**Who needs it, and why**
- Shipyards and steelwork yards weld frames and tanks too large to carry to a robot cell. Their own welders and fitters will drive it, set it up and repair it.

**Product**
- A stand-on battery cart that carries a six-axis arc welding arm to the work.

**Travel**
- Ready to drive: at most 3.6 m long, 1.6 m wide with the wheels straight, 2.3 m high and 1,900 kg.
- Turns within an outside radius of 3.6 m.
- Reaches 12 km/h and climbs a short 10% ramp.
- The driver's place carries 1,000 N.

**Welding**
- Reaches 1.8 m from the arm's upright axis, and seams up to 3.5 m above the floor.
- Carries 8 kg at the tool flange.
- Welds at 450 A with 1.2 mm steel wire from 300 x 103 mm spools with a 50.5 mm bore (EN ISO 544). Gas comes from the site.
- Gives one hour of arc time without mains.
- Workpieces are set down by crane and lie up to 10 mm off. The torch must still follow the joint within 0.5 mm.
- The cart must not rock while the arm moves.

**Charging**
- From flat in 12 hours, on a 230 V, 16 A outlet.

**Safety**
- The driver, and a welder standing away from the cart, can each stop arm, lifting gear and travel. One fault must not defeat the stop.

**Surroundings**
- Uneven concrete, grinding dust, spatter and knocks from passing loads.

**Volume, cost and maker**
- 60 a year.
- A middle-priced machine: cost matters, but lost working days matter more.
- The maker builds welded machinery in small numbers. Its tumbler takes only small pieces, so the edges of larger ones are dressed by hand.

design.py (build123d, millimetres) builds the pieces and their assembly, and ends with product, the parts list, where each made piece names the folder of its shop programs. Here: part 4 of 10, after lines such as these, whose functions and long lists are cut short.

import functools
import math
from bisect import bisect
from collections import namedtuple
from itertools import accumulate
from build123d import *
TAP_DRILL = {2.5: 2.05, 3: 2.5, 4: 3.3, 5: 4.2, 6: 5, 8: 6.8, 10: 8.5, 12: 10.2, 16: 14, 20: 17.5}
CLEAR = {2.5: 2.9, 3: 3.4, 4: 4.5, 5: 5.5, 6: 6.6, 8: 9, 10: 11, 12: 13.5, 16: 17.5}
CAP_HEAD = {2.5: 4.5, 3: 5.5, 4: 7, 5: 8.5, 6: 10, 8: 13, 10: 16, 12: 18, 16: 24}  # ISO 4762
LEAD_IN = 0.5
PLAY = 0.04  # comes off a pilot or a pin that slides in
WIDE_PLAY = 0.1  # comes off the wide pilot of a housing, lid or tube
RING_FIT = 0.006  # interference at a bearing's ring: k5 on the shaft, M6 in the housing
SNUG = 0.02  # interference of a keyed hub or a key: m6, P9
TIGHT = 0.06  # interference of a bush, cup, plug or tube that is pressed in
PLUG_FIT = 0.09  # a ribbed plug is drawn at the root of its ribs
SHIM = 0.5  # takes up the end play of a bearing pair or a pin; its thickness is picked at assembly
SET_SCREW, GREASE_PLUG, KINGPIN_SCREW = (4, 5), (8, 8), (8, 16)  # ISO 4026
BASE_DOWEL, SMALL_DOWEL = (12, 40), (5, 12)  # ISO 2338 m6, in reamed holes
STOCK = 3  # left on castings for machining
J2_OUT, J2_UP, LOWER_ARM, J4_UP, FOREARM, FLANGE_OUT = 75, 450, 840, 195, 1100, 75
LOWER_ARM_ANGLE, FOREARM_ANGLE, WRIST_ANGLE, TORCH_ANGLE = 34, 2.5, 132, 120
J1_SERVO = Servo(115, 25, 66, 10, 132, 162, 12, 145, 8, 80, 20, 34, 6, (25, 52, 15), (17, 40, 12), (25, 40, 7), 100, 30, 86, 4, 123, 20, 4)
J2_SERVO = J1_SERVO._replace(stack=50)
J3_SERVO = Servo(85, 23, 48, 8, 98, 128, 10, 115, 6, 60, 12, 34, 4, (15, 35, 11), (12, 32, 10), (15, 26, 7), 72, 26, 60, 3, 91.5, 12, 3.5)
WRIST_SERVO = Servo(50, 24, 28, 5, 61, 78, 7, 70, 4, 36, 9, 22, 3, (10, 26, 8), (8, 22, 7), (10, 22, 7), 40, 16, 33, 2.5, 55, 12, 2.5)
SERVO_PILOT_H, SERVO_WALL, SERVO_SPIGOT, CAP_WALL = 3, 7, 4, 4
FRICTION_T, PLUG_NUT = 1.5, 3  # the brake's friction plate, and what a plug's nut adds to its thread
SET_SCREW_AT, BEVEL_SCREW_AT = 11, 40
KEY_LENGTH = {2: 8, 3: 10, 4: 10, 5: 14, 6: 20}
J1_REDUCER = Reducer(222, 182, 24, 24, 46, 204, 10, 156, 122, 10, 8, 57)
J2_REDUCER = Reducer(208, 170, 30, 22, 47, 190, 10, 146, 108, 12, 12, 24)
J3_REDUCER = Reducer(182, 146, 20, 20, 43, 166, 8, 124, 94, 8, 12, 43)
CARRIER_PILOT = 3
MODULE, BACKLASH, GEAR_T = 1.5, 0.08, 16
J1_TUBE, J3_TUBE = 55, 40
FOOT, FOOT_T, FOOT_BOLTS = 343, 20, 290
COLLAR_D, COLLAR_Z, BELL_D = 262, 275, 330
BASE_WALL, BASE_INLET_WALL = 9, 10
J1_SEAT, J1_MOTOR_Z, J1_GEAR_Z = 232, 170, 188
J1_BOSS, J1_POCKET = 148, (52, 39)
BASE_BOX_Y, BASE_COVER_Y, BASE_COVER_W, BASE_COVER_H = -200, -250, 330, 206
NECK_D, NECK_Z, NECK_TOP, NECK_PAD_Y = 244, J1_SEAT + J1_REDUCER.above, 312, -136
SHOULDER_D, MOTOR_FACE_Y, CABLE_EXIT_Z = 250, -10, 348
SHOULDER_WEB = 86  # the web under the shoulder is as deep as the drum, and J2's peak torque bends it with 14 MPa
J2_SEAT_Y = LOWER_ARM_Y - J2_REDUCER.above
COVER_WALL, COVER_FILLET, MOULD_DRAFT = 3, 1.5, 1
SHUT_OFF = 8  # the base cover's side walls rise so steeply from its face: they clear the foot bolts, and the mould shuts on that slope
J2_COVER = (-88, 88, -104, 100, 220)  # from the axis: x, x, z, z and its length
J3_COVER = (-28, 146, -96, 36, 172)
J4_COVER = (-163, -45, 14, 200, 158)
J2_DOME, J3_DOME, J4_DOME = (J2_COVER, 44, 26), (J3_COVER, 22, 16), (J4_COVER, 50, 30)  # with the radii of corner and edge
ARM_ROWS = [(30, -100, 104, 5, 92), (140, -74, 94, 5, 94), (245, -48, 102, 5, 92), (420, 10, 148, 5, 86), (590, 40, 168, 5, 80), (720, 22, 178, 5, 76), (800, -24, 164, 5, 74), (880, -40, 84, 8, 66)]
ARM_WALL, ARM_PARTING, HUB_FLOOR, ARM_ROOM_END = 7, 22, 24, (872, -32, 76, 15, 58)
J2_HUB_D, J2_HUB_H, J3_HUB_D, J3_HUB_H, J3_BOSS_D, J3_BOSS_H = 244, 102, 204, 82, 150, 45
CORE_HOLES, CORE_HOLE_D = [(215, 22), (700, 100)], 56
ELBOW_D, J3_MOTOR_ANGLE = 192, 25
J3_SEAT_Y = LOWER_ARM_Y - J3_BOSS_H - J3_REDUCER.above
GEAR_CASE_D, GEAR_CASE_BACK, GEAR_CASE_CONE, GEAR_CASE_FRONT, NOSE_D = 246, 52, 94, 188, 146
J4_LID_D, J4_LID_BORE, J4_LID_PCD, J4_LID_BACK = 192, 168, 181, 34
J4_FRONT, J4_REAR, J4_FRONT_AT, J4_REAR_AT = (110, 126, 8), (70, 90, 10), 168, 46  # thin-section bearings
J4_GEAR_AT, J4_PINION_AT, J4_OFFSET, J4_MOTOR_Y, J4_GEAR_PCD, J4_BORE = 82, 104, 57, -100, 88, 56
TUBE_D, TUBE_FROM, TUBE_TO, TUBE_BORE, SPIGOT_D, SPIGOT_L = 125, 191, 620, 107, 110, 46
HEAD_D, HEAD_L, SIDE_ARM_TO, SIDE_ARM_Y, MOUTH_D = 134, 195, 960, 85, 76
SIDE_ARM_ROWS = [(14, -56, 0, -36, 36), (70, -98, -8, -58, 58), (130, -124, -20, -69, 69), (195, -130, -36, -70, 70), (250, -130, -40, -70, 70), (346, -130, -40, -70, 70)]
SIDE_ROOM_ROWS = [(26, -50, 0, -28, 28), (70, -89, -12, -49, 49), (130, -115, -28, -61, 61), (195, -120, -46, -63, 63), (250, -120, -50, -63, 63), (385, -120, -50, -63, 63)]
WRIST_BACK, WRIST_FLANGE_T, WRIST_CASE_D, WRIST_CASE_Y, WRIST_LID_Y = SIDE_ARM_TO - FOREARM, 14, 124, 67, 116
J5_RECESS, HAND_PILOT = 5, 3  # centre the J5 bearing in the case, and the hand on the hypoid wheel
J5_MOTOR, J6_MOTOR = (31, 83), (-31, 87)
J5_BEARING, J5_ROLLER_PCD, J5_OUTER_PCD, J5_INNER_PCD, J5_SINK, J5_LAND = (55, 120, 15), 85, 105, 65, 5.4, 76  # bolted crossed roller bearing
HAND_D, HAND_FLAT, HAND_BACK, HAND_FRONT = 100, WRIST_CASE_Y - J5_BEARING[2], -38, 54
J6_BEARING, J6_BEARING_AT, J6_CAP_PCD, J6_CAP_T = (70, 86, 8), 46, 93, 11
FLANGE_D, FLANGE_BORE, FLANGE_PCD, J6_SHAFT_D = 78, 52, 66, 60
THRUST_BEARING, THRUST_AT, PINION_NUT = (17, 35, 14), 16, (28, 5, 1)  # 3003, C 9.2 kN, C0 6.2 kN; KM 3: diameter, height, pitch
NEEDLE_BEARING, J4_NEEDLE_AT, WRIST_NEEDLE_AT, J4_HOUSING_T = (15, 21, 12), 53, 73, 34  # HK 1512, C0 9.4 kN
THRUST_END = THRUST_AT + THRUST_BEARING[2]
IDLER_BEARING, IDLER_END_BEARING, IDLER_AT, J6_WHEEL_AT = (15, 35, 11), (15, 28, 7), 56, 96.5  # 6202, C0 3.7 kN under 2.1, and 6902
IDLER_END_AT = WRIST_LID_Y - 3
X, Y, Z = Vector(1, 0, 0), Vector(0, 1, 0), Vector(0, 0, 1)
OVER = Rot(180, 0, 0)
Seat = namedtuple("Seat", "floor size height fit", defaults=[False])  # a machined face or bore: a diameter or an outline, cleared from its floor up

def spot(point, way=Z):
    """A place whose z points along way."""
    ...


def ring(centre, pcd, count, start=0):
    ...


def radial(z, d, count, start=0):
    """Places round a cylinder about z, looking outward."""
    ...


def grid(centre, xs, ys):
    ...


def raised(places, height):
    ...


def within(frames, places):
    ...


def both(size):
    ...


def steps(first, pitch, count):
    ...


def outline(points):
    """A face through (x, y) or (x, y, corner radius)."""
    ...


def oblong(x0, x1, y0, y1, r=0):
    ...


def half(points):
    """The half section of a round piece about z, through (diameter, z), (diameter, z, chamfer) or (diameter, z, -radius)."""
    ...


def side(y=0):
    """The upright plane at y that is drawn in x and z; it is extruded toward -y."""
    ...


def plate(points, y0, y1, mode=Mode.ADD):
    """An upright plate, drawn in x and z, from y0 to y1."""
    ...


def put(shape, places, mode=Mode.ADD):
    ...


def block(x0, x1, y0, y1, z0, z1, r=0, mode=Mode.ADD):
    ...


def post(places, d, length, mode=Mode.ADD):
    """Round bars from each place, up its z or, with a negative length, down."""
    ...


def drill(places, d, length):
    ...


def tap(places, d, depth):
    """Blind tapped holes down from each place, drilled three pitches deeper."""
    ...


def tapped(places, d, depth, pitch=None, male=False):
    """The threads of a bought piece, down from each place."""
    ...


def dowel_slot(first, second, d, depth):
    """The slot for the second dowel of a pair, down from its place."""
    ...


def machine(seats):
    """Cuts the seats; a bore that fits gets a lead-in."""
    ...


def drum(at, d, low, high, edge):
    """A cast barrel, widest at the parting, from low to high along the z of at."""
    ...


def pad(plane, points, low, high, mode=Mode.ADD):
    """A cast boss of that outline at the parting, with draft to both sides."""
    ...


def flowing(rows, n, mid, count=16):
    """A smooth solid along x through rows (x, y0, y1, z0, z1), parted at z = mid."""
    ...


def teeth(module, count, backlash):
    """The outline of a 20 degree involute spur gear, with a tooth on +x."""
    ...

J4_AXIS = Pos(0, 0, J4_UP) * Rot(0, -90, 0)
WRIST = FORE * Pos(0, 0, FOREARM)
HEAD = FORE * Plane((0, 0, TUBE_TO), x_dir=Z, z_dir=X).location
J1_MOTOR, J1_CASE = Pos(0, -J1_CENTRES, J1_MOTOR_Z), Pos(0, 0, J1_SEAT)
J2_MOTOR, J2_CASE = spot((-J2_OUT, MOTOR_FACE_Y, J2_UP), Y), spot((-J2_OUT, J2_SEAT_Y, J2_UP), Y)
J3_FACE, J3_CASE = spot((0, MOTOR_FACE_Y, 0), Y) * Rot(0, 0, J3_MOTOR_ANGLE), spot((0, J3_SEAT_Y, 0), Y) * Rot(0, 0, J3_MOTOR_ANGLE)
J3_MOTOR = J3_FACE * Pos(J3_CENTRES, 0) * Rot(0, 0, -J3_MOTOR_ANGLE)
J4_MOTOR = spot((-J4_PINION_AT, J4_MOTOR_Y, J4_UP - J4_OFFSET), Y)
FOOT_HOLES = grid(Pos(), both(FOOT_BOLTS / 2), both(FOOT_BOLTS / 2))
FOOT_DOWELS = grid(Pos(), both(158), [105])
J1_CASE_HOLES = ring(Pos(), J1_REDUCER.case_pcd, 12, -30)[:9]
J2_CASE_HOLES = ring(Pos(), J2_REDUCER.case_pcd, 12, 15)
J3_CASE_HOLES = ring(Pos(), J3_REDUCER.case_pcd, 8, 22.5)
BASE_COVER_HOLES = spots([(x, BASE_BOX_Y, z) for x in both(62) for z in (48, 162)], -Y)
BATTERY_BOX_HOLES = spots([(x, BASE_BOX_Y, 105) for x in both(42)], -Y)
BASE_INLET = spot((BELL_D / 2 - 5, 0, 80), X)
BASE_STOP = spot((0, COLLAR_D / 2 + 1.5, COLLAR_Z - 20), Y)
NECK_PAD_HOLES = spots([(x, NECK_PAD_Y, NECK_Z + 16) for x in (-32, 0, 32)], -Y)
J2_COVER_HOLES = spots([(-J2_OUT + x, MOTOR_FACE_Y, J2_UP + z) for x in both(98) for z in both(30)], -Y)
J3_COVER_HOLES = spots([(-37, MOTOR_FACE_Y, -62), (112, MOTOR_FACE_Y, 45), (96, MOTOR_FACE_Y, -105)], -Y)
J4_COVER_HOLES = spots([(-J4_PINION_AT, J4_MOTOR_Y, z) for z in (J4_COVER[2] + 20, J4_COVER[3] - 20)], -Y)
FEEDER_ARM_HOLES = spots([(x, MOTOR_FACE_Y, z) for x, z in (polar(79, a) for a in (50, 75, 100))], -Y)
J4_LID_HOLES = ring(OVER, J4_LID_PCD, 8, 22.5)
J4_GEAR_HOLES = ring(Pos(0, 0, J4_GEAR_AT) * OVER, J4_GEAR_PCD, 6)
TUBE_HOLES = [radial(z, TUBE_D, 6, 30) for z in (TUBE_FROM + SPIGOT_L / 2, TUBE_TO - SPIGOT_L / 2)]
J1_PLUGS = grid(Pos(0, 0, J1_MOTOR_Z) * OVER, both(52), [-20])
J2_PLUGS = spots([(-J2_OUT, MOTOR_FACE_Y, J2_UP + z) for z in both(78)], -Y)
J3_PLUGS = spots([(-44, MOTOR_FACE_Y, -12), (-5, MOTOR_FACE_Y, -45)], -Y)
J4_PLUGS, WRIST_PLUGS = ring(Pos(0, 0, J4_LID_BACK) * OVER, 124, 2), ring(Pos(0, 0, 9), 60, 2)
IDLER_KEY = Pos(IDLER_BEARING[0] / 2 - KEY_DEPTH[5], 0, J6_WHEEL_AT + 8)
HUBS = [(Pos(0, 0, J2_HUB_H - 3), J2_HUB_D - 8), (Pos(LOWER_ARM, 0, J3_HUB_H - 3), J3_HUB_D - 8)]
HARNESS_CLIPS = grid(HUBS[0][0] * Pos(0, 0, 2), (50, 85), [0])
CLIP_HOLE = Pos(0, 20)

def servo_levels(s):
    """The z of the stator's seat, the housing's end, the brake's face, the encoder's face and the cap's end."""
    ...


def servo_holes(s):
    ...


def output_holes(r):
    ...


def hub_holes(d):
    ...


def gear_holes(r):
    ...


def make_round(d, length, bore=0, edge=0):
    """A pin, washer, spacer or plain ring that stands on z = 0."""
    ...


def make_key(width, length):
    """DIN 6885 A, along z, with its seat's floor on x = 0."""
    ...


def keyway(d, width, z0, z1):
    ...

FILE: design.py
def make_motor_socket(d, angled):
    """A socket with its keyed plug, for power, brake and encoder; the lead leaves an angled one along +y."""
    with BuildPart() as body:
        block(*both(0.75 * d), *both(0.75 * d), -1.5 * d, 0, 3)
        post([Pos()], d, CAP_WALL)
        post([spot((0, 0, -0.75 * d), Y if angled else -Z)], d + PLUG_NUT, d + 10)
    return body.part


# ---- Reducers and gears
# The teeth of the bought cycloidal, hypoid and bevel sets are left plain


def main_bearing_levels(r):
    return 3 - r.below, r.above - 27


def make_reducer_case(r, holes, hole_d):
    with BuildPart() as case:
        revolve(half([(r.carrier + 1, -r.below + 1), (r.body - WIDE_PLAY, -r.below + 1, LEAD_IN), (r.body - WIDE_PLAY, 0), (r.flange, 0, LEAD_IN), (r.flange, r.flange_t, LEAD_IN),
                      (r.body, r.flange_t), (r.body, r.above - 4, 1), (r.carrier + 1, r.above - 4)]), Axis.Z)
        put(make_round(r.carrier + 12, 14), [Pos(0, 0, z) for z in main_bearing_levels(r)], Mode.SUBTRACT)
        drill([Pos(0, 0, r.above - 11)], r.carrier + 14, 7)
        drill(holes, hole_d, r.flange_t)
    return case.part


def make_main_bearing(r):
    return make_round(r.carrier + 12, 14, r.carrier - 10)


def make_reducer_carrier(r, through=False):
    with BuildPart() as carrier:
        revolve(half([(r.bore + 12, -r.below), (r.carrier, -r.below), (r.carrier, r.above, LEAD_IN), (r.bore + 24 - PLAY, r.above), (r.bore + 24 - PLAY, r.above + CARRIER_PILOT, LEAD_IN),
                      (r.bore + 12, r.above + CARRIER_PILOT)]), Axis.Z)
        put(make_round(r.carrier + 12, 14.1, r.carrier - 10.1), [Pos(0, 0, z - 0.05) for z in main_bearing_levels(r)], Mode.SUBTRACT)
        drill([Pos(0, 0, -r.below)], r.bore + 31, 7)
        drill([Pos(0, 0, 35.9 - r.below)], r.bore + 15.1, 10.2)  # holds the input by its collar
        drill(raised(output_holes(r), r.above), CLEAR[r.out_screw] if through else r.out_screw, -r.above - r.below if through else -2 * r.out_screw - 4)
        if through:
            drill(raised(output_holes(r), -r.below), CAP_HEAD[r.out_screw] + 1.5, 15)
    return carrier.part


def make_input_sleeve(r):
    """The hollow sun gear, with the flange and pilot for the centre gear, whose seat lies on z = 0."""
    with BuildPart() as sleeve:
        revolve(half([(r.bore, -4), (r.bore + 8 - PLAY, -4, LEAD_IN), (r.bore + 8 - PLAY, 0), (r.bore + 30, 0), (r.bore + 30, 10.9), (r.bore + 11.9, 10.9), (r.bore + 11.9, 40), (r.bore + 15, 40), (r.bore + 15, 50), (r.bore, 50)]), Axis.Z)
        drill(gear_holes(r), 4, -10)
    return sleeve.part


def make_input_shaft():
    """The sun gear of the shoulder's reducer; it sits on the motor's shaft."""
    s, r = J2_SERVO, J2_REDUCER
    with BuildPart() as shaft:
        revolve(half([(s.out_d, 5), (r.bore + 11.9, 5), (r.bore + 11.9, J2_SEAT_Y - MOTOR_FACE_Y + 20, 1), (0, J2_SEAT_Y - MOTOR_FACE_Y + 20), (0, s.out + 2), (s.out_d, s.out + 2)]), Axis.Z)
        keyway(s.out_d, s.key, 5, s.out + 2)
        drill([spot((0, 0, SET_SCREW_AT), Y)], SET_SCREW[0], r.bore)
    return shaft.part


def make_centre_gear(r, count):
    """Its seat lies on z = 0, and the screws' heads sink into the recess below."""
    with BuildPart() as gear:
        extrude(teeth(MODULE, count, BACKLASH), GEAR_T, dir=-Z)
        revolve(half([(0, 0), (r.bore + 9, 0), (r.bore + 8, -LEAD_IN), (r.bore + 8, -8), (MODULE * count - 20, -8), (MODULE * count - 20, -GEAR_T), (0, -GEAR_T)]), Axis.Z, mode=Mode.SUBTRACT)
        drill(gear_holes(r), CLEAR[4], 8)
    return gear.part


def make_pinion(s, count):
    """It stands against the shoulder of the motor's shaft, on z = 0."""
    hub, length = MODULE * (count - 2.5) - 1, s.out - 5
    with BuildPart() as pinion:
        extrude(Plane.XY.offset(length - GEAR_T - 1) * teeth(MODULE, count, BACKLASH), GEAR_T + 1, dir=Z)
        post([Pos()], hub, length - GEAR_T - 1)
        revolve(half([(0, 0), (s.out_d + 2 * LEAD_IN, 0), (s.out_d, LEAD_IN), (s.out_d, length), (0, length)]), Axis.Z, mode=Mode.SUBTRACT)
        keyway(s.out_d, s.key, 0, length)
        drill([spot((0, 0, SET_SCREW_AT - 5), Y)], SET_SCREW[0], hub / 2)
    return pinion.part


def make_cable_tube(d, length):
    """Its first 12 are bonded into the casting, and a seal runs on its other end."""
    with BuildPart() as tube:
        revolve(half([(d - 5, 0, 0.8), (d + 1 - PLAY, 0, LEAD_IN), (d + 1 - PLAY, 12), (d, 12), (d, length, 1), (d - 5, length, 0.8)]), Axis.Z)
    return tube.part


def make_hypoid_pinion(length, head_l):
    """It sits on a wrist servo's shaft: hub, seat and thread for the thrust bearing, hardened race for the needles, and the teeth on the last head_l."""
    s, seat, race, thread_end = WRIST_SERVO, THRUST_BEARING[0], NEEDLE_BEARING[0] - PLAY, THRUST_END + PINION_NUT[1] + 1.5
    with BuildPart() as pinion:
        revolve(half([(s.out_d, 5), (seat + 4, 5), (seat + 4, THRUST_AT, 0.3), (seat + RING_FIT, THRUST_AT), (seat + RING_FIT, THRUST_END - 1), (seat, THRUST_END - 1), (seat, thread_end, LEAD_IN),
                      (race, thread_end), (race, length - head_l), (race - 2, length), (0, length), (0, s.out + 2), (s.out_d, s.out + 2)]), Axis.Z)
        keyway(s.out_d, s.key, 5, s.out + 2)
        drill([spot((0, 0, SET_SCREW_AT), Y)], SET_SCREW[0], seat)
    return pinion.part


def pinion_threads():
    return (tapped([spot((0, THRUST_BEARING[0] / 2 + 2, SET_SCREW_AT), Y)], SET_SCREW[0], 6)
            + tapped([Pos(0, 0, THRUST_END + PINION_NUT[1] + 1.5)], THRUST_BEARING[0], PINION_NUT[1] + 2.5, PINION_NUT[2], True))


def pinion_bores(needle_at):
    return [(WRIST_SERVO.pilot, THRUST_AT + LEAD_IN), (THRUST_BEARING[1], THRUST_END + SHIM), (PINION_NUT[0] + 2, THRUST_END + PINION_NUT[1] + 2), (NEEDLE_BEARING[1] + 1, needle_at - 1),
            (NEEDLE_BEARING[1] - TIGHT, needle_at + NEEDLE_BEARING[2])]


def make_pinion_nut():
    d, high, _ = PINION_NUT
    with BuildPart() as nut:
        revolve(half([(THRUST_BEARING[0], 0), (d - 6, 0), (d, 1.5), (d, high), (THRUST_BEARING[0], high)]), Axis.Z)
        put(Solid.make_box(3, 4, high), [Rot(0, 0, turn) * Pos(d / 2 - 2, -2) for turn in steps(0, 90, 4)], Mode.SUBTRACT)
    return nut.part


def make_pinion_spacer():
    """The motor's pilot presses it on the thrust bearing's outer ring; it is faced to suit the shim."""
    return make_round(WRIST_SERVO.pilot - 0.2, THRUST_AT - SERVO_PILOT_H, 29, LEAD_IN)


def make_j4_pinion_housing():
    s, bores = WRIST_SERVO, pinion_bores(J4_NEEDLE_AT)
    inside = [corner for (d, depth), start in zip(bores, [0, *(z for _, z in bores)]) for corner in ((d, start, 0.3), (d, depth))]
    nose, end = NEEDLE_BEARING[1] + 6, bores[-1][1]
    with BuildPart() as housing:
        revolve(half([*inside[:-1], (*inside[-1], LEAD_IN), (nose, end, LEAD_IN), (nose, J4_HOUSING_T + 15), (s.pilot - PLAY, J4_HOUSING_T + 15, LEAD_IN), (s.pilot - PLAY, J4_HOUSING_T), (s.flange, J4_HOUSING_T), (s.flange, 0)]), Axis.Z)
        block(*both(s.body / 2), *both(s.body / 2), 0, end, mode=Mode.INTERSECT)
        drill(servo_holes(s), CLEAR[s.screw], -J4_HOUSING_T)
    return housing.part


def make_j4_ring_gear():
    with BuildPart() as gear:
        revolve(half([(74, J4_GEAR_AT - 10), (164, J4_GEAR_AT - 10, 1), (164, J4_PINION_AT - 7.6), (120, J4_PINION_AT - 7.6), (112, J4_GEAR_AT), (74, J4_GEAR_AT)]), Axis.Z)
        drill(J4_GEAR_HOLES, CLEAR[5], 10)
    return gear.part


def make_j5_ring_gear():
    """About z, from the wrist centre; it holds the inner bearing of the idler shaft, and its pilot centres both the J5 bearing and the hand."""
    face, pilot = J5_MOTOR[1] - 7.5, HAND_FLAT - HAND_PILOT + 0.5
    with BuildPart() as gear:
        revolve(half([(28, pilot), (J5_BEARING[0] - PLAY, pilot, LEAD_IN), (J5_BEARING[0] - PLAY, WRIST_CASE_Y), (J5_LAND, WRIST_CASE_Y), (J5_LAND, WRIST_CASE_Y + 1), (94, WRIST_CASE_Y + 1), (94, face), (77, face), (77, WRIST_CASE_Y + 3),
                      (IDLER_BEARING[1] - RING_FIT, WRIST_CASE_Y + 3), (IDLER_BEARING[1] - RING_FIT, IDLER_AT), (28, IDLER_AT)]), Axis.Z)
        drill(ring(Pos(0, 0, WRIST_CASE_Y), J5_INNER_PCD, 8, 22.5), CLEAR[4], 3)
    return gear.part


def make_j6_ring_gear():
    """The screws of the J5 wheel go in through the holes in its web."""
    face = J6_MOTOR[1] + 7.5
    with BuildPart() as gear:
        revolve(half([(IDLER_BEARING[0], J6_WHEEL_AT), (74, J6_WHEEL_AT), (77, face), (94, face), (94, face + 9), (28, face + 9), (28, WRIST_LID_Y - 5), (18, WRIST_LID_Y - 5), (18, IDLER_END_AT),
                      (IDLER_BEARING[0], IDLER_END_AT)]), Axis.Z)
        keyway(IDLER_BEARING[0], 5, face, WRIST_LID_Y)
        drill(ring(Pos(0, 0, face), J5_INNER_PCD, 8, 22.5 - WRIST_ANGLE), CAP_HEAD[4] + 1, 9)
    return gear.part


def make_bevel_shaft():
    """The idler on the J5 axis: a bevel pinion, whose shank carries the hypoid wheel of J6."""
    end = IDLER_END_AT + IDLER_END_BEARING[2]
    with BuildPart() as pinion:
        revolve(half([(0, 32), (30, 32), (39, 41), (30, 45), (18, 45), (18, IDLER_AT), (IDLER_BEARING[0] + RING_FIT, IDLER_AT), (IDLER_BEARING[0] + RING_FIT, end, LEAD_IN), (0, end)]), Axis.Z)
        put(make_key(5 - SNUG, KEY_LENGTH[5]), [IDLER_KEY], Mode.SUBTRACT)
    return pinion.part


def make_bevel_ring():
    with BuildPart() as gear:
        revolve(half([(J6_SHAFT_D + 2, 15.4), (81, 20.2), (81, 30), (74, 34), (74, J6_BEARING_AT), (J6_SHAFT_D + 2, J6_BEARING_AT)]), Axis.Z)
        drill(radial(BEVEL_SCREW_AT, 74, 2, 90), SET_SCREW[0], -8)
    return gear.part


def make_j5_outer_ring():
    with BuildPart() as outer:
        add(make_round(J5_BEARING[1], J5_BEARING[2], J5_ROLLER_PCD + 0.1, 0.5))
        drill(ring(Pos(), J5_OUTER_PCD, 8, 22.5), CLEAR[5], J5_BEARING[2])
        drill(ring(Pos(), J5_OUTER_PCD, 8, 22.5), 9.5, J5_SINK)
    return outer.part


def make_j5_inner_ring():
    """M4 screws pass through its M5 holes, which are drawn at their core."""
    with BuildPart() as inner:
        add(make_round(J5_ROLLER_PCD, J5_BEARING[2], J5_BEARING[0]))
        drill(ring(Pos(), J5_INNER_PCD, 8, 22.5), TAP_DRILL[5], J5_BEARING[2])
    return inner.part


# ---- Base


@functools.cache
def base_outer():
    with BuildPart() as outer:
        pad(Plane.XY.offset(-STOCK), oblong(*both(FOOT / 2), *both(FOOT / 2), 22), 0, FOOT_T + STOCK + 2)
        revolve(half([(0, 5), (BELL_D, 5), (BELL_D - 16, 196, -50), (COLLAR_D + 3, 236, -20), (COLLAR_D, COLLAR_Z + STOCK, -2), (0, COLLAR_Z + STOCK)]), Axis.Z)
        pad(Plane.XY.offset(-STOCK), oblong(-100, 100, BASE_BOX_Y - 9, -100, 18), 0, 193)
    return outer.part


@functools.cache
def base_cores():
    with BuildPart() as bell:
        revolve(half([(0, -45), (BELL_D - 2 * BASE_WALL - 20, -45), (BELL_D - 2 * BASE_WALL - 16, -STOCK), (BELL_D - 2 * BASE_WALL - 18, 14), (BELL_D - 2 * BASE_WALL - 3, 34, -10),
                      (BELL_D - 2 * BASE_WALL - 15, 186, -14), (236, 186, -6), (230, J1_MOTOR_Z - STOCK, -4), (0, J1_MOTOR_Z - STOCK)]), Axis.Z)
        pad(Plane.XY.offset(-STOCK), oblong(-88, 88, BASE_BOX_Y + 10, -60, 20), -42, J1_MOTOR_Z)
        pad(Plane(J1_MOTOR).offset(20), oblong(*both(J1_BOSS / 2), *both(J1_BOSS / 2), 8), -20 - STOCK, 0, Mode.SUBTRACT)
    with BuildPart() as well:
        revolve(half([(0, J1_GEAR_Z), (160, J1_GEAR_Z, -6), (168, J1_SEAT + STOCK), (218, J1_SEAT + STOCK, -4), (220, COLLAR_Z + STOCK), (216, COLLAR_Z + 40), (0, COLLAR_Z + 40)]), Axis.Z)
    return bell.part, well.part


FOOT_SEATS = [Seat(OVER, oblong(-190, 190, -190, 230), 2 * STOCK + 1), *(Seat(at, 32, 4) for at in raised(FOOT_HOLES, FOOT_T))]
BASE_SEATS = [
    Seat(Pos(0, 0, J1_MOTOR_Z) * OVER, 234, STOCK + 1), Seat(J1_MOTOR * OVER, oblong(-67, 67, -67, 67, 12), STOCK + 1),
    Seat(J1_MOTOR * Pos(0, 0, 4) * OVER, J1_SERVO.pilot, 4, True), Seat(Pos(0, 0, COLLAR_Z), COLLAR_D + 8, STOCK + 1), Seat(J1_CASE, J1_REDUCER.flange + 4, COLLAR_Z - J1_SEAT),
    Seat(Pos(0, 0, J1_SEAT - J1_REDUCER.below), J1_REDUCER.body, J1_REDUCER.below, True), Seat(Pos(0, 0, J1_GEAR_Z - 3), 172, 23),
    Seat(J1_MOTOR * Pos(0, 0, J1_POCKET[1]) * OVER, J1_POCKET[0], J1_POCKET[1] - 4), Seat(Pos(0, 0, J1_MOTOR_Z - 1), J1_TUBE + 1, J1_GEAR_Z - J1_MOTOR_Z - 2, True),
    Seat(spot((0, BASE_BOX_Y, 0), -Y), oblong(-114, 114, 12, 215), 10),
    Seat(BASE_INLET, 72, 8), Seat(BASE_INLET * Pos(0, 0, -22), 56, 22), dowel_slot(*(at * OVER for at in FOOT_DOWELS), BASE_DOWEL[0], FOOT_T + STOCK)]


def make_base():
    with BuildPart() as base:
        add(base_outer())
        add(base_cores(), mode=Mode.SUBTRACT)
        machine(FOOT_SEATS + BASE_SEATS)
        drill(FOOT_HOLES, CLEAR[16], FOOT_T)
        drill(FOOT_DOWELS[:1], BASE_DOWEL[0], FOOT_T + STOCK)
        drill(raised(J1_CASE_HOLES, J1_MOTOR_Z), CLEAR[10], J1_SEAT - J1_MOTOR_Z)
        tap(within(J1_MOTOR, servo_holes(J1_SERVO)), 8, 12)
        drill(BASE_COVER_HOLES + BATTERY_BOX_HOLES, 5, -20)
        drill([spot((0, BASE_BOX_Y, 28), -Y)], 11, -20)  # for the leads of the encoders' cells
        drill([BASE_STOP], 10, -22)
        drill(J1_PLUGS, GREASE_PLUG[0], -15)
    return base.part


def base_cover_body(inset):
    """The outside of the base's cover, or its hollow, which is open below."""
    w, h, t = BASE_COVER_W / 2, BASE_COVER_H, inset
    with BuildPart(mode=Mode.PRIVATE) as body:
        extrude(side(-70) * outline([(-w + 28 + 1.5 * t, FOOT_T - 2 - t), (w - t, FOOT_T - 2 - t), (w - t, h - t, 14 - t), (-w + t, h - t, 18 - t), (-w + t, 80, 60)]), -70 - BASE_COVER_Y - t, taper=MOULD_DRAFT)
        fillet(body.faces().sort_by(Axis.Y)[0].edges().filter_by_position(Axis.Z, FOOT_T + 16, h), COVER_WALL + COVER_FILLET - t)
        put(Solid.make_cone(46 - t, 45 - t, 4), [BASE_COVER_BOSS * Pos(0, 0, -t)])
        extrude(Plane(BASE_COVER_BOSS).offset(-t) * outline(oblong(0, 92 - t, *both(12 - t), 6 - t)), 2.5, taper=15)  # rib
    return body.part


BASE_COVER_BOSS, BASE_POST_L = spot((62, BASE_COVER_Y, 105), -Y), BASE_BOX_Y - BASE_COVER_Y + 5


def bell_room():
    """What the cover leaves free round the base's bell."""
    return Solid.revolve(half([(0, 0), (BELL_D + 5, 0), (BELL_D - 11, 200, -50), (COLLAR_D + 8, 240), (0, 240)]), 360, Axis.Z)


def foot_room():
    """The wedge under the cover's side walls; it widens toward the cover's mouth."""
    face, w, z = BASE_COVER_Y - 5, BASE_COVER_W / 2, FOOT_T + 5
    rise = (-70 - face) * math.tan(math.radians(SHUT_OFF))
    return Solid.make_loft([(side(y) * outline(oblong(*both(w + more), z - 5 - more, z + more))).outer_wire() for y, more in ((face, 0), (-70, rise))], ruled=True)


def make_base_cover():
    with BuildPart() as cover:
        add(base_cover_body(0))
        add(foot_room(), mode=Mode.SUBTRACT)
        add(round_posts(base_cover_body(COVER_WALL), BASE_COVER_HOLES, BASE_POST_L), mode=Mode.SUBTRACT)
        add(screw_wells(BASE_COVER_HOLES, BASE_POST_L), mode=Mode.SUBTRACT)
        add(bell_room(), mode=Mode.SUBTRACT)
    return cover.part


def make_battery_box():
    with BuildPart() as box:
        block(-34, 34, -40, 40, 0, 38, 5)
        block(-48, 48, -10, 10, 0, 3, 4)
        drill(grid(Pos(), both(42), [0]), CLEAR[5], 3)
    return box.part


# ---- Turret


@functools.cache
def turret_outer():
    with BuildPart() as outer:
        post([Pos(0, 0, NECK_Z - 10)], NECK_D, NECK_TOP - NECK_Z + 20)
        extrude(Plane.YZ * outline([(0, NECK_Z - STOCK - 2.5), (130, NECK_Z - STOCK), (130, NECK_TOP), (0, NECK_TOP + 4), (-130, NECK_TOP), (-130, NECK_Z - STOCK)]), 130, both=True, mode=Mode.INTERSECT)
        drum(spot((-J2_OUT, 0, J2_UP), Y), SHOULDER_D, MOTOR_FACE_Y - STOCK, J2_SEAT_Y + STOCK, 5)
        pad(side(), [(-100, NECK_Z + 12, 6), (24, NECK_Z + 12, 6), (-12, 380, 6), (-160, 400, 6)], -SHOULDER_WEB, -MOTOR_FACE_Y)
        pad(side(), oblong(-52, 52, NECK_Z - 1, NECK_TOP + 9, 8), 0, STOCK - NECK_PAD_Y)
    return outer.part


@functools.cache
def turret_cores():
    with BuildPart() as well:
        put(Solid.revolve(half([(0, 8), (200, 8, -10), (200, 44, -8), (162, 60, -6), (162, J2_SEAT_Y + STOCK), (158, J2_SEAT_Y + 45), (0, J2_SEAT_Y + 45)]), 360, Axis.Z), [spot((-J2_OUT, 0, J2_UP), Y)])
    with BuildPart() as window:  # keeps the root of the shoulder thin enough to cast
        pad(side(), oblong(-92, -44, NECK_TOP - 2, NECK_TOP + 26, 12), -150, 150)
    return well.part, window.part

TURRET_SEATS = [
    Seat(Pos(0, 0, NECK_Z) * OVER, NECK_D + 30, 2 * STOCK + 1), Seat(Pos(0, 0, NECK_Z + 4) * OVER, J1_REDUCER.bore + 24, 4, True), Seat(Pos(0, 0, NECK_Z + 12) * OVER, 70, 8, True),
    Seat(Pos(0, 0, CABLE_EXIT_Z) * OVER, J1_TUBE + 3, CABLE_EXIT_Z - NECK_Z - 12), Seat(J2_CASE, SHOULDER_D + 4, STOCK + 1), Seat(J2_CASE * Pos(0, 0, -J2_REDUCER.below - 2), J2_REDUCER.body, J2_REDUCER.below + 2, True),
    Seat(J2_MOTOR * OVER, oblong(-145, 145, -108, 145), STOCK + 1), Seat(J2_MOTOR * Pos(0, 0, 19) * OVER, J2_SERVO.pilot, 19, True), Seat(spot((0, NECK_PAD_Y, NECK_Z), -Y), oblong(-70, 70, -20, 60), STOCK + 1)]


def make_turret():
    with BuildPart() as turret:
        add(turret_outer())
        add(turret_cores(), mode=Mode.SUBTRACT)
        machine(TURRET_SEATS)
        tap(within(Pos(0, 0, NECK_Z), [at * OVER for at in output_holes(J1_REDUCER)]), 10, 23)
        tap(within(J2_CASE, J2_CASE_HOLES), 10, 21)
        drill(within(J2_MOTOR, servo_holes(J2_SERVO)), 8, -18)
        drill(J2_PLUGS, GREASE_PLUG[0], -18)
        tap(J2_COVER_HOLES, 5, 11)
        tap(NECK_PAD_HOLES, 8, 18)
    return turret.part


def dome(size, corner, edge, inset=0):
    """The outside of a motor cover, or its hollow, with the mouth on y = 0."""
    *sides, length = size
    with BuildPart(mode=Mode.PRIVATE) as shape:
        extrude(side() * outline(oblong(*(v + inset * way for v, way in zip(sides, (1, -1, 1, -1))), corner - inset)), length - inset, taper=MOULD_DRAFT)
        fillet(shape.faces().sort_by(Axis.Y)[0].edges(), edge - inset)
    return shape.part


def eared_shell(shape, ears):
    with BuildPart() as shell:
        put(Solid.make_cone(12, 11.8, 5), ears)
        add(dome(*shape))
        add(dome(*shape, COVER_WALL), mode=Mode.SUBTRACT)
        drill(ears, CLEAR[5], 5)
    return shell.part


def round_posts(hollow, places, length):
    """A cover's hollow without its screw posts, each with a fillet at its root."""
    with BuildPart(mode=Mode.PRIVATE) as room:
        add(hollow)
        put(Solid.make_cone(7.5, 7.5 + length / 70, length), places, Mode.SUBTRACT)
        fillet([edge for edge in room.edges(Select.NEW) if -edge.center().Y > length / 2 - places[0].position.Y], COVER_FILLET)
    return room.part


def screw_wells(places, length):
    return [at * Solid.revolve(half([(0, 0), (CLEAR[5], 0), (CLEAR[5], 5), (10, 5), (10 + length / 35, length), (0, length)]), 360, Axis.Z) for at in places]


def j2_shell():
    return eared_shell(J2_DOME, within(Pos(J2_OUT, -MOTOR_FACE_Y, -J2_UP), J2_COVER_HOLES))


def make_j2_cover():
    with BuildPart() as cover:
        add(j2_shell())
        drill([spot((J2_COVER[1], servo_levels(J2_SERVO)[-1] - 0.75 * J2_SERVO.socket, 0), X)], J2_SERVO.socket + PLUG_NUT + 2, -10)  # passes the motor's plug
    return cover.part


# ---- Lower arm


@functools.cache
def lower_arm_outer():
    with BuildPart() as outer:
        add(flowing(ARM_ROWS, (4, 5), ARM_PARTING, 22))
        drum(Pos(0, 0, ARM_PARTING), J2_HUB_D, -ARM_PARTING - STOCK, J2_HUB_H - ARM_PARTING, 6)
        drum(Pos(LOWER_ARM, 0, ARM_PARTING), J3_HUB_D, 1 - ARM_PARTING, J3_HUB_H - ARM_PARTING, 7)
        drum(Pos(LOWER_ARM, 0, ARM_PARTING), J3_BOSS_D, -ARM_PARTING - J3_BOSS_H - STOCK, 10, 3)
        for x, y in CORE_HOLES:
            drum(Pos(x, y, ARM_PARTING), CORE_HOLE_D + 26, 1 - ARM_PARTING, 5, 2)
    return outer.part


@functools.cache
def lower_arm_cores():
    """The room runs right up to both hubs and dips into the bosses of the core holes, so that no heavy place lies between the risers."""
    rows = [(x, y0 + ARM_WALL + 1, y1 - ARM_WALL - 1, z0 + ARM_WALL, z1 - ARM_WALL) for x, y0, y1, z0, z1 in ARM_ROWS[:-1]] + [ARM_ROOM_END]
    with BuildPart() as room:
        add(flowing(rows, (4, 4), ARM_PARTING + 4, 22))
        post([Pos()], J2_HUB_D, J2_HUB_H, Mode.SUBTRACT)
        post([Pos(LOWER_ARM, 0)], J3_HUB_D - 10, J3_HUB_H, Mode.SUBTRACT)
        put(Solid.make_cone(CORE_HOLE_D / 2 + 6, CORE_HOLE_D / 2 + 12, 6), [Pos(x, y, ARM_WALL + 2) for x, y in CORE_HOLES])
        put(Solid.make_cone(CORE_HOLE_D / 2 - 6, CORE_HOLE_D / 2 - STOCK, 62), [Pos(x, y, -40) for x, y in CORE_HOLES])
    with BuildPart() as shoulder:
        revolve(half([(0, HUB_FLOOR + STOCK), (140, HUB_FLOOR + STOCK), (204, HUB_FLOOR - 4, -10), (214, J2_HUB_H), (210, J2_HUB_H + 35), (0, J2_HUB_H + 35)]), Axis.Z)
    with BuildPart() as elbow:
        put(Solid.revolve(half([(0, HUB_FLOOR - J3_BOSS_H + STOCK), (118, HUB_FLOOR - J3_BOSS_H + STOCK, -4), (122, 16, -8), (164, 18, -10), (172, J3_HUB_H), (168, J3_HUB_H + 35), (0, J3_HUB_H + 35)]), 360, Axis.Z), [Pos(LOWER_ARM, 0)])
    return room.part, shoulder.part, elbow.part


J3_HUB = Pos(LOWER_ARM, 0, -J3_BOSS_H)
LOWER_ARM_SEATS = [
    Seat(OVER, J2_HUB_D + 4, STOCK + 1), Seat(Pos(0, 0, 4) * OVER, J2_REDUCER.bore + 24, 4, True), Seat(J3_HUB * OVER, J3_BOSS_D + 4, STOCK + 1),
    Seat(J3_HUB * Pos(0, 0, 4) * OVER, J3_REDUCER.bore + 24, 4, True), Seat(J3_HUB * Pos(0, 0, 11) * OVER, 52, 7, True), Seat(J3_HUB * Pos(0, 0, HUB_FLOOR + STOCK + 1) * OVER, J3_TUBE + 3, HUB_FLOOR + STOCK - 10),
    *(Seat(Pos(x, y, 16) * OVER, CORE_HOLE_D, 17) for x, y in CORE_HOLES), Seat(Pos(0, 0, HUB_FLOOR), 176, STOCK + 1), Seat(J3_HUB * Pos(0, 0, HUB_FLOOR), 112, STOCK + 1),
    *(Seat(at, d + 12, STOCK + 1) for at, d in HUBS), Seat(Pos(-J2_HUB_D / 2, 0, ARM_PARTING + 14) * OVER, oblong(-24, 2, -40, 40), ARM_PARTING + 14 + STOCK)]  # the last is a flat where the gate was


def make_lower_arm():
    with BuildPart() as arm:
        add(lower_arm_outer())
        add(lower_arm_cores(), mode=Mode.SUBTRACT)
        machine(LOWER_ARM_SEATS)
        drill(output_holes(J2_REDUCER), CLEAR[12], HUB_FLOOR)
        drill(within(J3_HUB, output_holes(J3_REDUCER)), CLEAR[8], HUB_FLOOR)
        tap([at * hole for at, d in HUBS for hole in hub_holes(d)], 4, 8)
    return arm.part


def make_core_plug():
    with BuildPart() as plug:
        revolve(half([(0, 2), (CORE_HOLE_D + 8, 2, 1), (CORE_HOLE_D + 8, 0), (CORE_HOLE_D + PLUG_FIT, 0), (CORE_HOLE_D + PLUG_FIT, -12, 1), (CORE_HOLE_D - 4, -12), (CORE_HOLE_D - 4, 0), (0, 0)]), Axis.Z)
    return plug.part


def make_hub_cover(d, hole):
    """The shoulder's has no hole in its middle, and carries the harness clips."""
    with BuildPart() as cover:
        add(make_round(d, 2, hole))
        drill(hub_holes(d), CLEAR[4], 2)
        if not hole:
            drill([Pos(at.position.X, 0) * CLIP_HOLE for at in HARNESS_CLIPS], CLEAR[5], 2)
    return cover.part


def make_harness_clip():
    """Its foot lies on z = 0, and its loop round x."""
    with BuildPart() as clip:
        post([spot((-7.5, 0, 13), X)], 26, 15)
        block(-7.5, 7.5, 0, 28, 0, 2)
        drill([spot((-7.5, 0, 13), X)], 20, 15)
        drill([CLIP_HOLE], CLEAR[5], 2)
    return clip.part


# ---- Elbow and forearm


@functools.cache
def elbow_outer():
    with BuildPart() as outer:
        put(Solid.revolve(half([(0, GEAR_CASE_BACK - STOCK - 3), (J4_LID_D + 2, GEAR_CASE_BACK - STOCK), (J4_LID_D + 6, GEAR_CASE_BACK + 2), (GEAR_CASE_D, GEAR_CASE_BACK + 4, -10), (GEAR_CASE_D, GEAR_CASE_CONE, -24),
                                (NOSE_D + 14, GEAR_CASE_FRONT - 40, -40), (NOSE_D, GEAR_CASE_FRONT + STOCK, -3), (0, GEAR_CASE_FRONT + STOCK + 3)]), 360, Axis.Z), [J4_AXIS])
        drum(spot((0, 0, 0), Y), ELBOW_D, MOTOR_FACE_Y - STOCK, J3_SEAT_Y + STOCK, 3)
        pad(side(), oblong(J3_COVER[0] - 20, J3_COVER[1] + 4, J3_COVER[2] - 20, J3_COVER[3] + 22, 46), -16, STOCK - MOTOR_FACE_Y)
        pad(side(), oblong(J4_COVER[0] - 4, J4_COVER[1] + 4, J4_COVER[2] - 4, J4_COVER[3] + 4, 54), -12, STOCK - J4_MOTOR_Y)
        pad(side(), [(-20, -76, 8), (-20, 60, 8), (-176, 150, 8), (-176, 6, 14)], -9, 9)
    return outer.part


@functools.cache
def elbow_cores():
    with BuildPart() as case:
        put(Solid.revolve(half([(0, GEAR_CASE_BACK - 26), (J4_LID_BORE - 8, GEAR_CASE_BACK - 24), (J4_LID_BORE - 6, GEAR_CASE_BACK + 20, -3), (GEAR_CASE_D - 24, GEAR_CASE_BACK + 22, -8), (GEAR_CASE_D - 22, GEAR_CASE_CONE - 2, -8),
                                (NOSE_D - 6, GEAR_CASE_FRONT - 44, -20), (J4_FRONT[1] - 12, J4_FRONT_AT - 8, -6), (J4_FRONT[1] - 12, GEAR_CASE_FRONT + 40), (0, GEAR_CASE_FRONT + 42)]), 360, Axis.Z), [J4_AXIS])
        block(-GEAR_CASE_FRONT, 0, -GEAR_CASE_D, J4_MOTOR_Y + 16, 0, 2 * J4_UP, mode=Mode.SUBTRACT)  # leaves the motor's wall
        extrude(side(-4) * outline(oblong(J4_COVER[0] + 12, J4_COVER[1] - 26, J4_COVER[2] + 8, J4_COVER[3] - 40, 30)), -J4_MOTOR_Y - 20)
    with BuildPart() as well:
        put(Solid.revolve(half([(0, 8), (120, 8, -5), (126, J3_SEAT_Y + STOCK), (122, J3_SEAT_Y + 36), (0, J3_SEAT_Y + 36)]), 360, Axis.Z), [spot((0, 0, 0), Y)])
    return case.part, well.part


J4_BACK = J4_AXIS * Pos(0, 0, GEAR_CASE_BACK)
ELBOW_SEATS = [
    Seat(J3_CASE, ELBOW_D - 2, 60), Seat(J3_CASE * Pos(0, 0, -J3_REDUCER.below - 1), J3_REDUCER.body, J3_REDUCER.below + 1, True), Seat(J3_FACE * Pos(0, 0, 15), 128, 22),
    Seat(J3_FACE * Pos(0, 0, -STOCK - 1), J3_TUBE + 1, 15 + STOCK + 1, True),
    Seat(spot((0, MOTOR_FACE_Y, 0), -Y), [(-110, -130), (170, -130), (170, 97), (-37, 97, 12), (-37, 4, 12), (-110, 4)], STOCK + 1), Seat(J3_MOTOR * Pos(0, 0, 4) * OVER, J3_SERVO.pilot, 4, True),
    Seat(J3_MOTOR * Pos(0, 0, 36) * OVER, 36, 32), Seat(spot((0, J4_MOTOR_Y, 0), -Y), oblong(J4_COVER[0] - 6, J4_COVER[1] + 6, J4_COVER[2] - 6, J4_COVER[3] + 6, 40), 26),
    Seat(J4_MOTOR * Pos(0, 0, 18) * OVER, WRIST_SERVO.pilot, 18, True), Seat(J4_BACK * OVER, J4_LID_D + 6, 14), Seat(J4_BACK * Pos(0, 0, 24) * OVER, J4_LID_BORE, 24, True),
    Seat(J4_AXIS * Pos(0, 0, J4_FRONT_AT + J4_FRONT[2]) * OVER, J4_FRONT[1] - RING_FIT, 26), Seat(J4_AXIS * Pos(0, 0, GEAR_CASE_FRONT), NOSE_D + 8, STOCK + 4),
    Seat(J4_AXIS * Pos(0, 0, GEAR_CASE_FRONT - 8), J4_FRONT[1], 8, True), Seat(J4_AXIS * Pos(0, 0, J4_FRONT_AT + 6), J4_FRONT[1] - 6, 8)]


def make_elbow():
    with BuildPart() as elbow:
        add(elbow_outer())
        add(elbow_cores(), mode=Mode.SUBTRACT)
        machine(ELBOW_SEATS)
        tap(within(J3_CASE, J3_CASE_HOLES), 8, 18)
        tap(within(J3_MOTOR, servo_holes(J3_SERVO)), 6, 10)
        tap(within(J4_MOTOR, servo_holes(WRIST_SERVO)), 4, 10)
        tap(J3_COVER_HOLES + J4_COVER_HOLES, 5, 10)
        tap(FEEDER_ARM_HOLES, 8, 17)
        drill(J3_PLUGS, GREASE_PLUG[0], -15)
        tap(within(J4_BACK, J4_LID_HOLES), 5, 12)
    return elbow.part


def j3_shell():
    return eared_shell(J3_DOME, within(Pos(0, -MOTOR_FACE_Y, 0), J3_COVER_HOLES))


def make_j3_cover():
    with BuildPart() as cover:
        add(j3_shell())
        drill([spot((6, -70, J3_COVER[3]), Z)], 25, -10)  # for the leads of the wrist's motors
    return cover.part


J4_POSTS = within(Pos(0, -J4_MOTOR_Y, 0), J4_COVER_HOLES)


def j4_shell():
    with BuildPart() as shell:
        add(dome(*J4_DOME))
        add(round_posts(dome(*J4_DOME, COVER_WALL), J4_POSTS, J4_COVER[4]), mode=Mode.SUBTRACT)
        add(screw_wells(J4_POSTS, J4_COVER[4]), mode=Mode.SUBTRACT)
    return shell.part


def make_j4_cover():
    with BuildPart() as cover:
        add(j4_shell())
        drill([spot((J4_COVER[1], -105 - J4_HOUSING_T, J4_UP - J4_OFFSET), X)], WRIST_SERVO.socket + PLUG_NUT + 2, -24)  # passes the motor's plug
    return cover.part


def make_j4_lid():
    with BuildPart() as lid:
        revolve(half([(85, J4_LID_BACK, LEAD_IN), (150, J4_LID_BACK), (166, GEAR_CASE_BACK - 8), (J4_LID_D, GEAR_CASE_BACK - 8, 1), (J4_LID_D, GEAR_CASE_BACK), (J4_LID_BORE - WIDE_PLAY, GEAR_CASE_BACK),
                      (J4_LID_BORE - WIDE_PLAY, J4_REAR_AT + J4_REAR[2], LEAD_IN), (J4_REAR[1] - RING_FIT, J4_REAR_AT + J4_REAR[2], LEAD_IN), (J4_REAR[1] - RING_FIT, J4_REAR_AT - SHIM), (81, J4_REAR_AT - SHIM), (81, J4_LID_BACK + 8), (85, J4_LID_BACK + 8)]), Axis.Z)
        drill(within(Pos(0, 0, GEAR_CASE_BACK), J4_LID_HOLES), CLEAR[5], 8)
        drill(J4_PLUGS, GREASE_PLUG[0], -22)
    return lid.part


J4_SHAFT_SEATS = [(J4_REAR[0] + RING_FIT, J4_LID_BACK - 4, J4_REAR_AT + J4_REAR[2]), (J4_FRONT[0] + RING_FIT, J4_FRONT_AT, TUBE_FROM)]  # ground, for bearings and seals


def make_j4_shaft():
    end, rear = TUBE_FROM + SPIGOT_L, J4_REAR_AT + J4_REAR[2]
    with BuildPart() as shaft:
        revolve(half([(J4_BORE, J4_LID_BACK - 4, 1), (J4_REAR[0] + RING_FIT, J4_LID_BACK - 4, 1), (J4_REAR[0] + RING_FIT, rear), (74 - PLAY, rear, LEAD_IN), (74 - PLAY, J4_GEAR_AT), (102, J4_GEAR_AT, LEAD_IN), (102, J4_FRONT_AT - 6),
                      (114, J4_FRONT_AT - 6), (114, J4_FRONT_AT), (J4_FRONT[0] + RING_FIT, J4_FRONT_AT), (J4_FRONT[0] + RING_FIT, TUBE_FROM), (SPIGOT_D - WIDE_PLAY, TUBE_FROM), (SPIGOT_D - WIDE_PLAY, end, 1), (92, end, 1), (92, 114), (J4_BORE, 100)]), Axis.Z)
        tap(J4_GEAR_HOLES, 5, 12)
        drill(TUBE_HOLES[0], 6, -20)
    return shaft.part


def make_forearm_tube():
    with BuildPart() as tube:
        revolve(half([(SPIGOT_D, TUBE_FROM, LEAD_IN), (TUBE_D, TUBE_FROM, 1), (TUBE_D, TUBE_TO, 1), (SPIGOT_D, TUBE_TO, LEAD_IN), (SPIGOT_D, TUBE_TO - SPIGOT_L - 1), (TUBE_BORE, TUBE_TO - SPIGOT_L - 1),
                      (TUBE_BORE, TUBE_FROM + SPIGOT_L), (SPIGOT_D, TUBE_FROM + SPIGOT_L)]), Axis.Z)
        put(Solid.revolve(half([(0, 0), (13.5, 0), (CLEAR[6], (CLEAR[6] - 13.5) / 2), (CLEAR[6], -12), (0, -12)]), 360, Axis.Z), TUBE_HOLES[0] + TUBE_HOLES[1], Mode.SUBTRACT)
    return tube.part


ALONG_HEAD = spot((0, 0, 0), X)


@functools.cache
def head_outer():
    with BuildPart() as outer:
        put(Solid.revolve(half([(0, -SPIGOT_L - STOCK - 2), (SPIGOT_D + 2 * STOCK, -SPIGOT_L - STOCK), (SPIGOT_D + 2 * STOCK, -STOCK - 1), (TUBE_D + 3, -STOCK), (HEAD_D, 40, -200), (HEAD_D, HEAD_L - 3, -5), (0, HEAD_L)]), 360, Axis.Z), [ALONG_HEAD])
        add(flowing(SIDE_ARM_ROWS, (6, 6), 0, 14))
        end = SIDE_ARM_TO - TUBE_TO + STOCK
        plate([(end + 2.5, 0), (end - 0.5, 80), (end + 9, 80), (end + 9, -80), (end - 0.5, -80)], -140, -30, Mode.SUBTRACT)  # draft on the end face
    return outer.part


@functools.cache
def head_cores():
    with BuildPart() as room:
        put(Solid.revolve(half([(0, -SPIGOT_L - 42), (92, -SPIGOT_L - 40), (92, -5, -6), (108, 12, -10), (HEAD_D - 16, 44, -20), (HEAD_D - 16, HEAD_L - 11, -8), (MOUTH_D, HEAD_L - 9, -3), (MOUTH_D, HEAD_L + 36), (0, HEAD_L + 38)]), 360, Axis.Z), [ALONG_HEAD])
        add(flowing(SIDE_ROOM_ROWS, (6, 6), 0, 14))
    return (room.part,)


HEAD_FRONT = HEAD.inverse() * WRIST
HEAD_SEATS = [
    Seat(spot((-SPIGOT_L, 0, 0), -X), SPIGOT_D + 10, STOCK + 3), Seat(HEAD_FRONT * Pos(0, SIDE_ARM_Y, WRIST_BACK), oblong(-84, 84, -58, 58), STOCK + 4),
    Seat(HEAD_FRONT * Pos(0, SIDE_ARM_Y, WRIST_BACK - 14), oblong(-62.5, 62.5, -33.5, 33.5, 11), 14)]
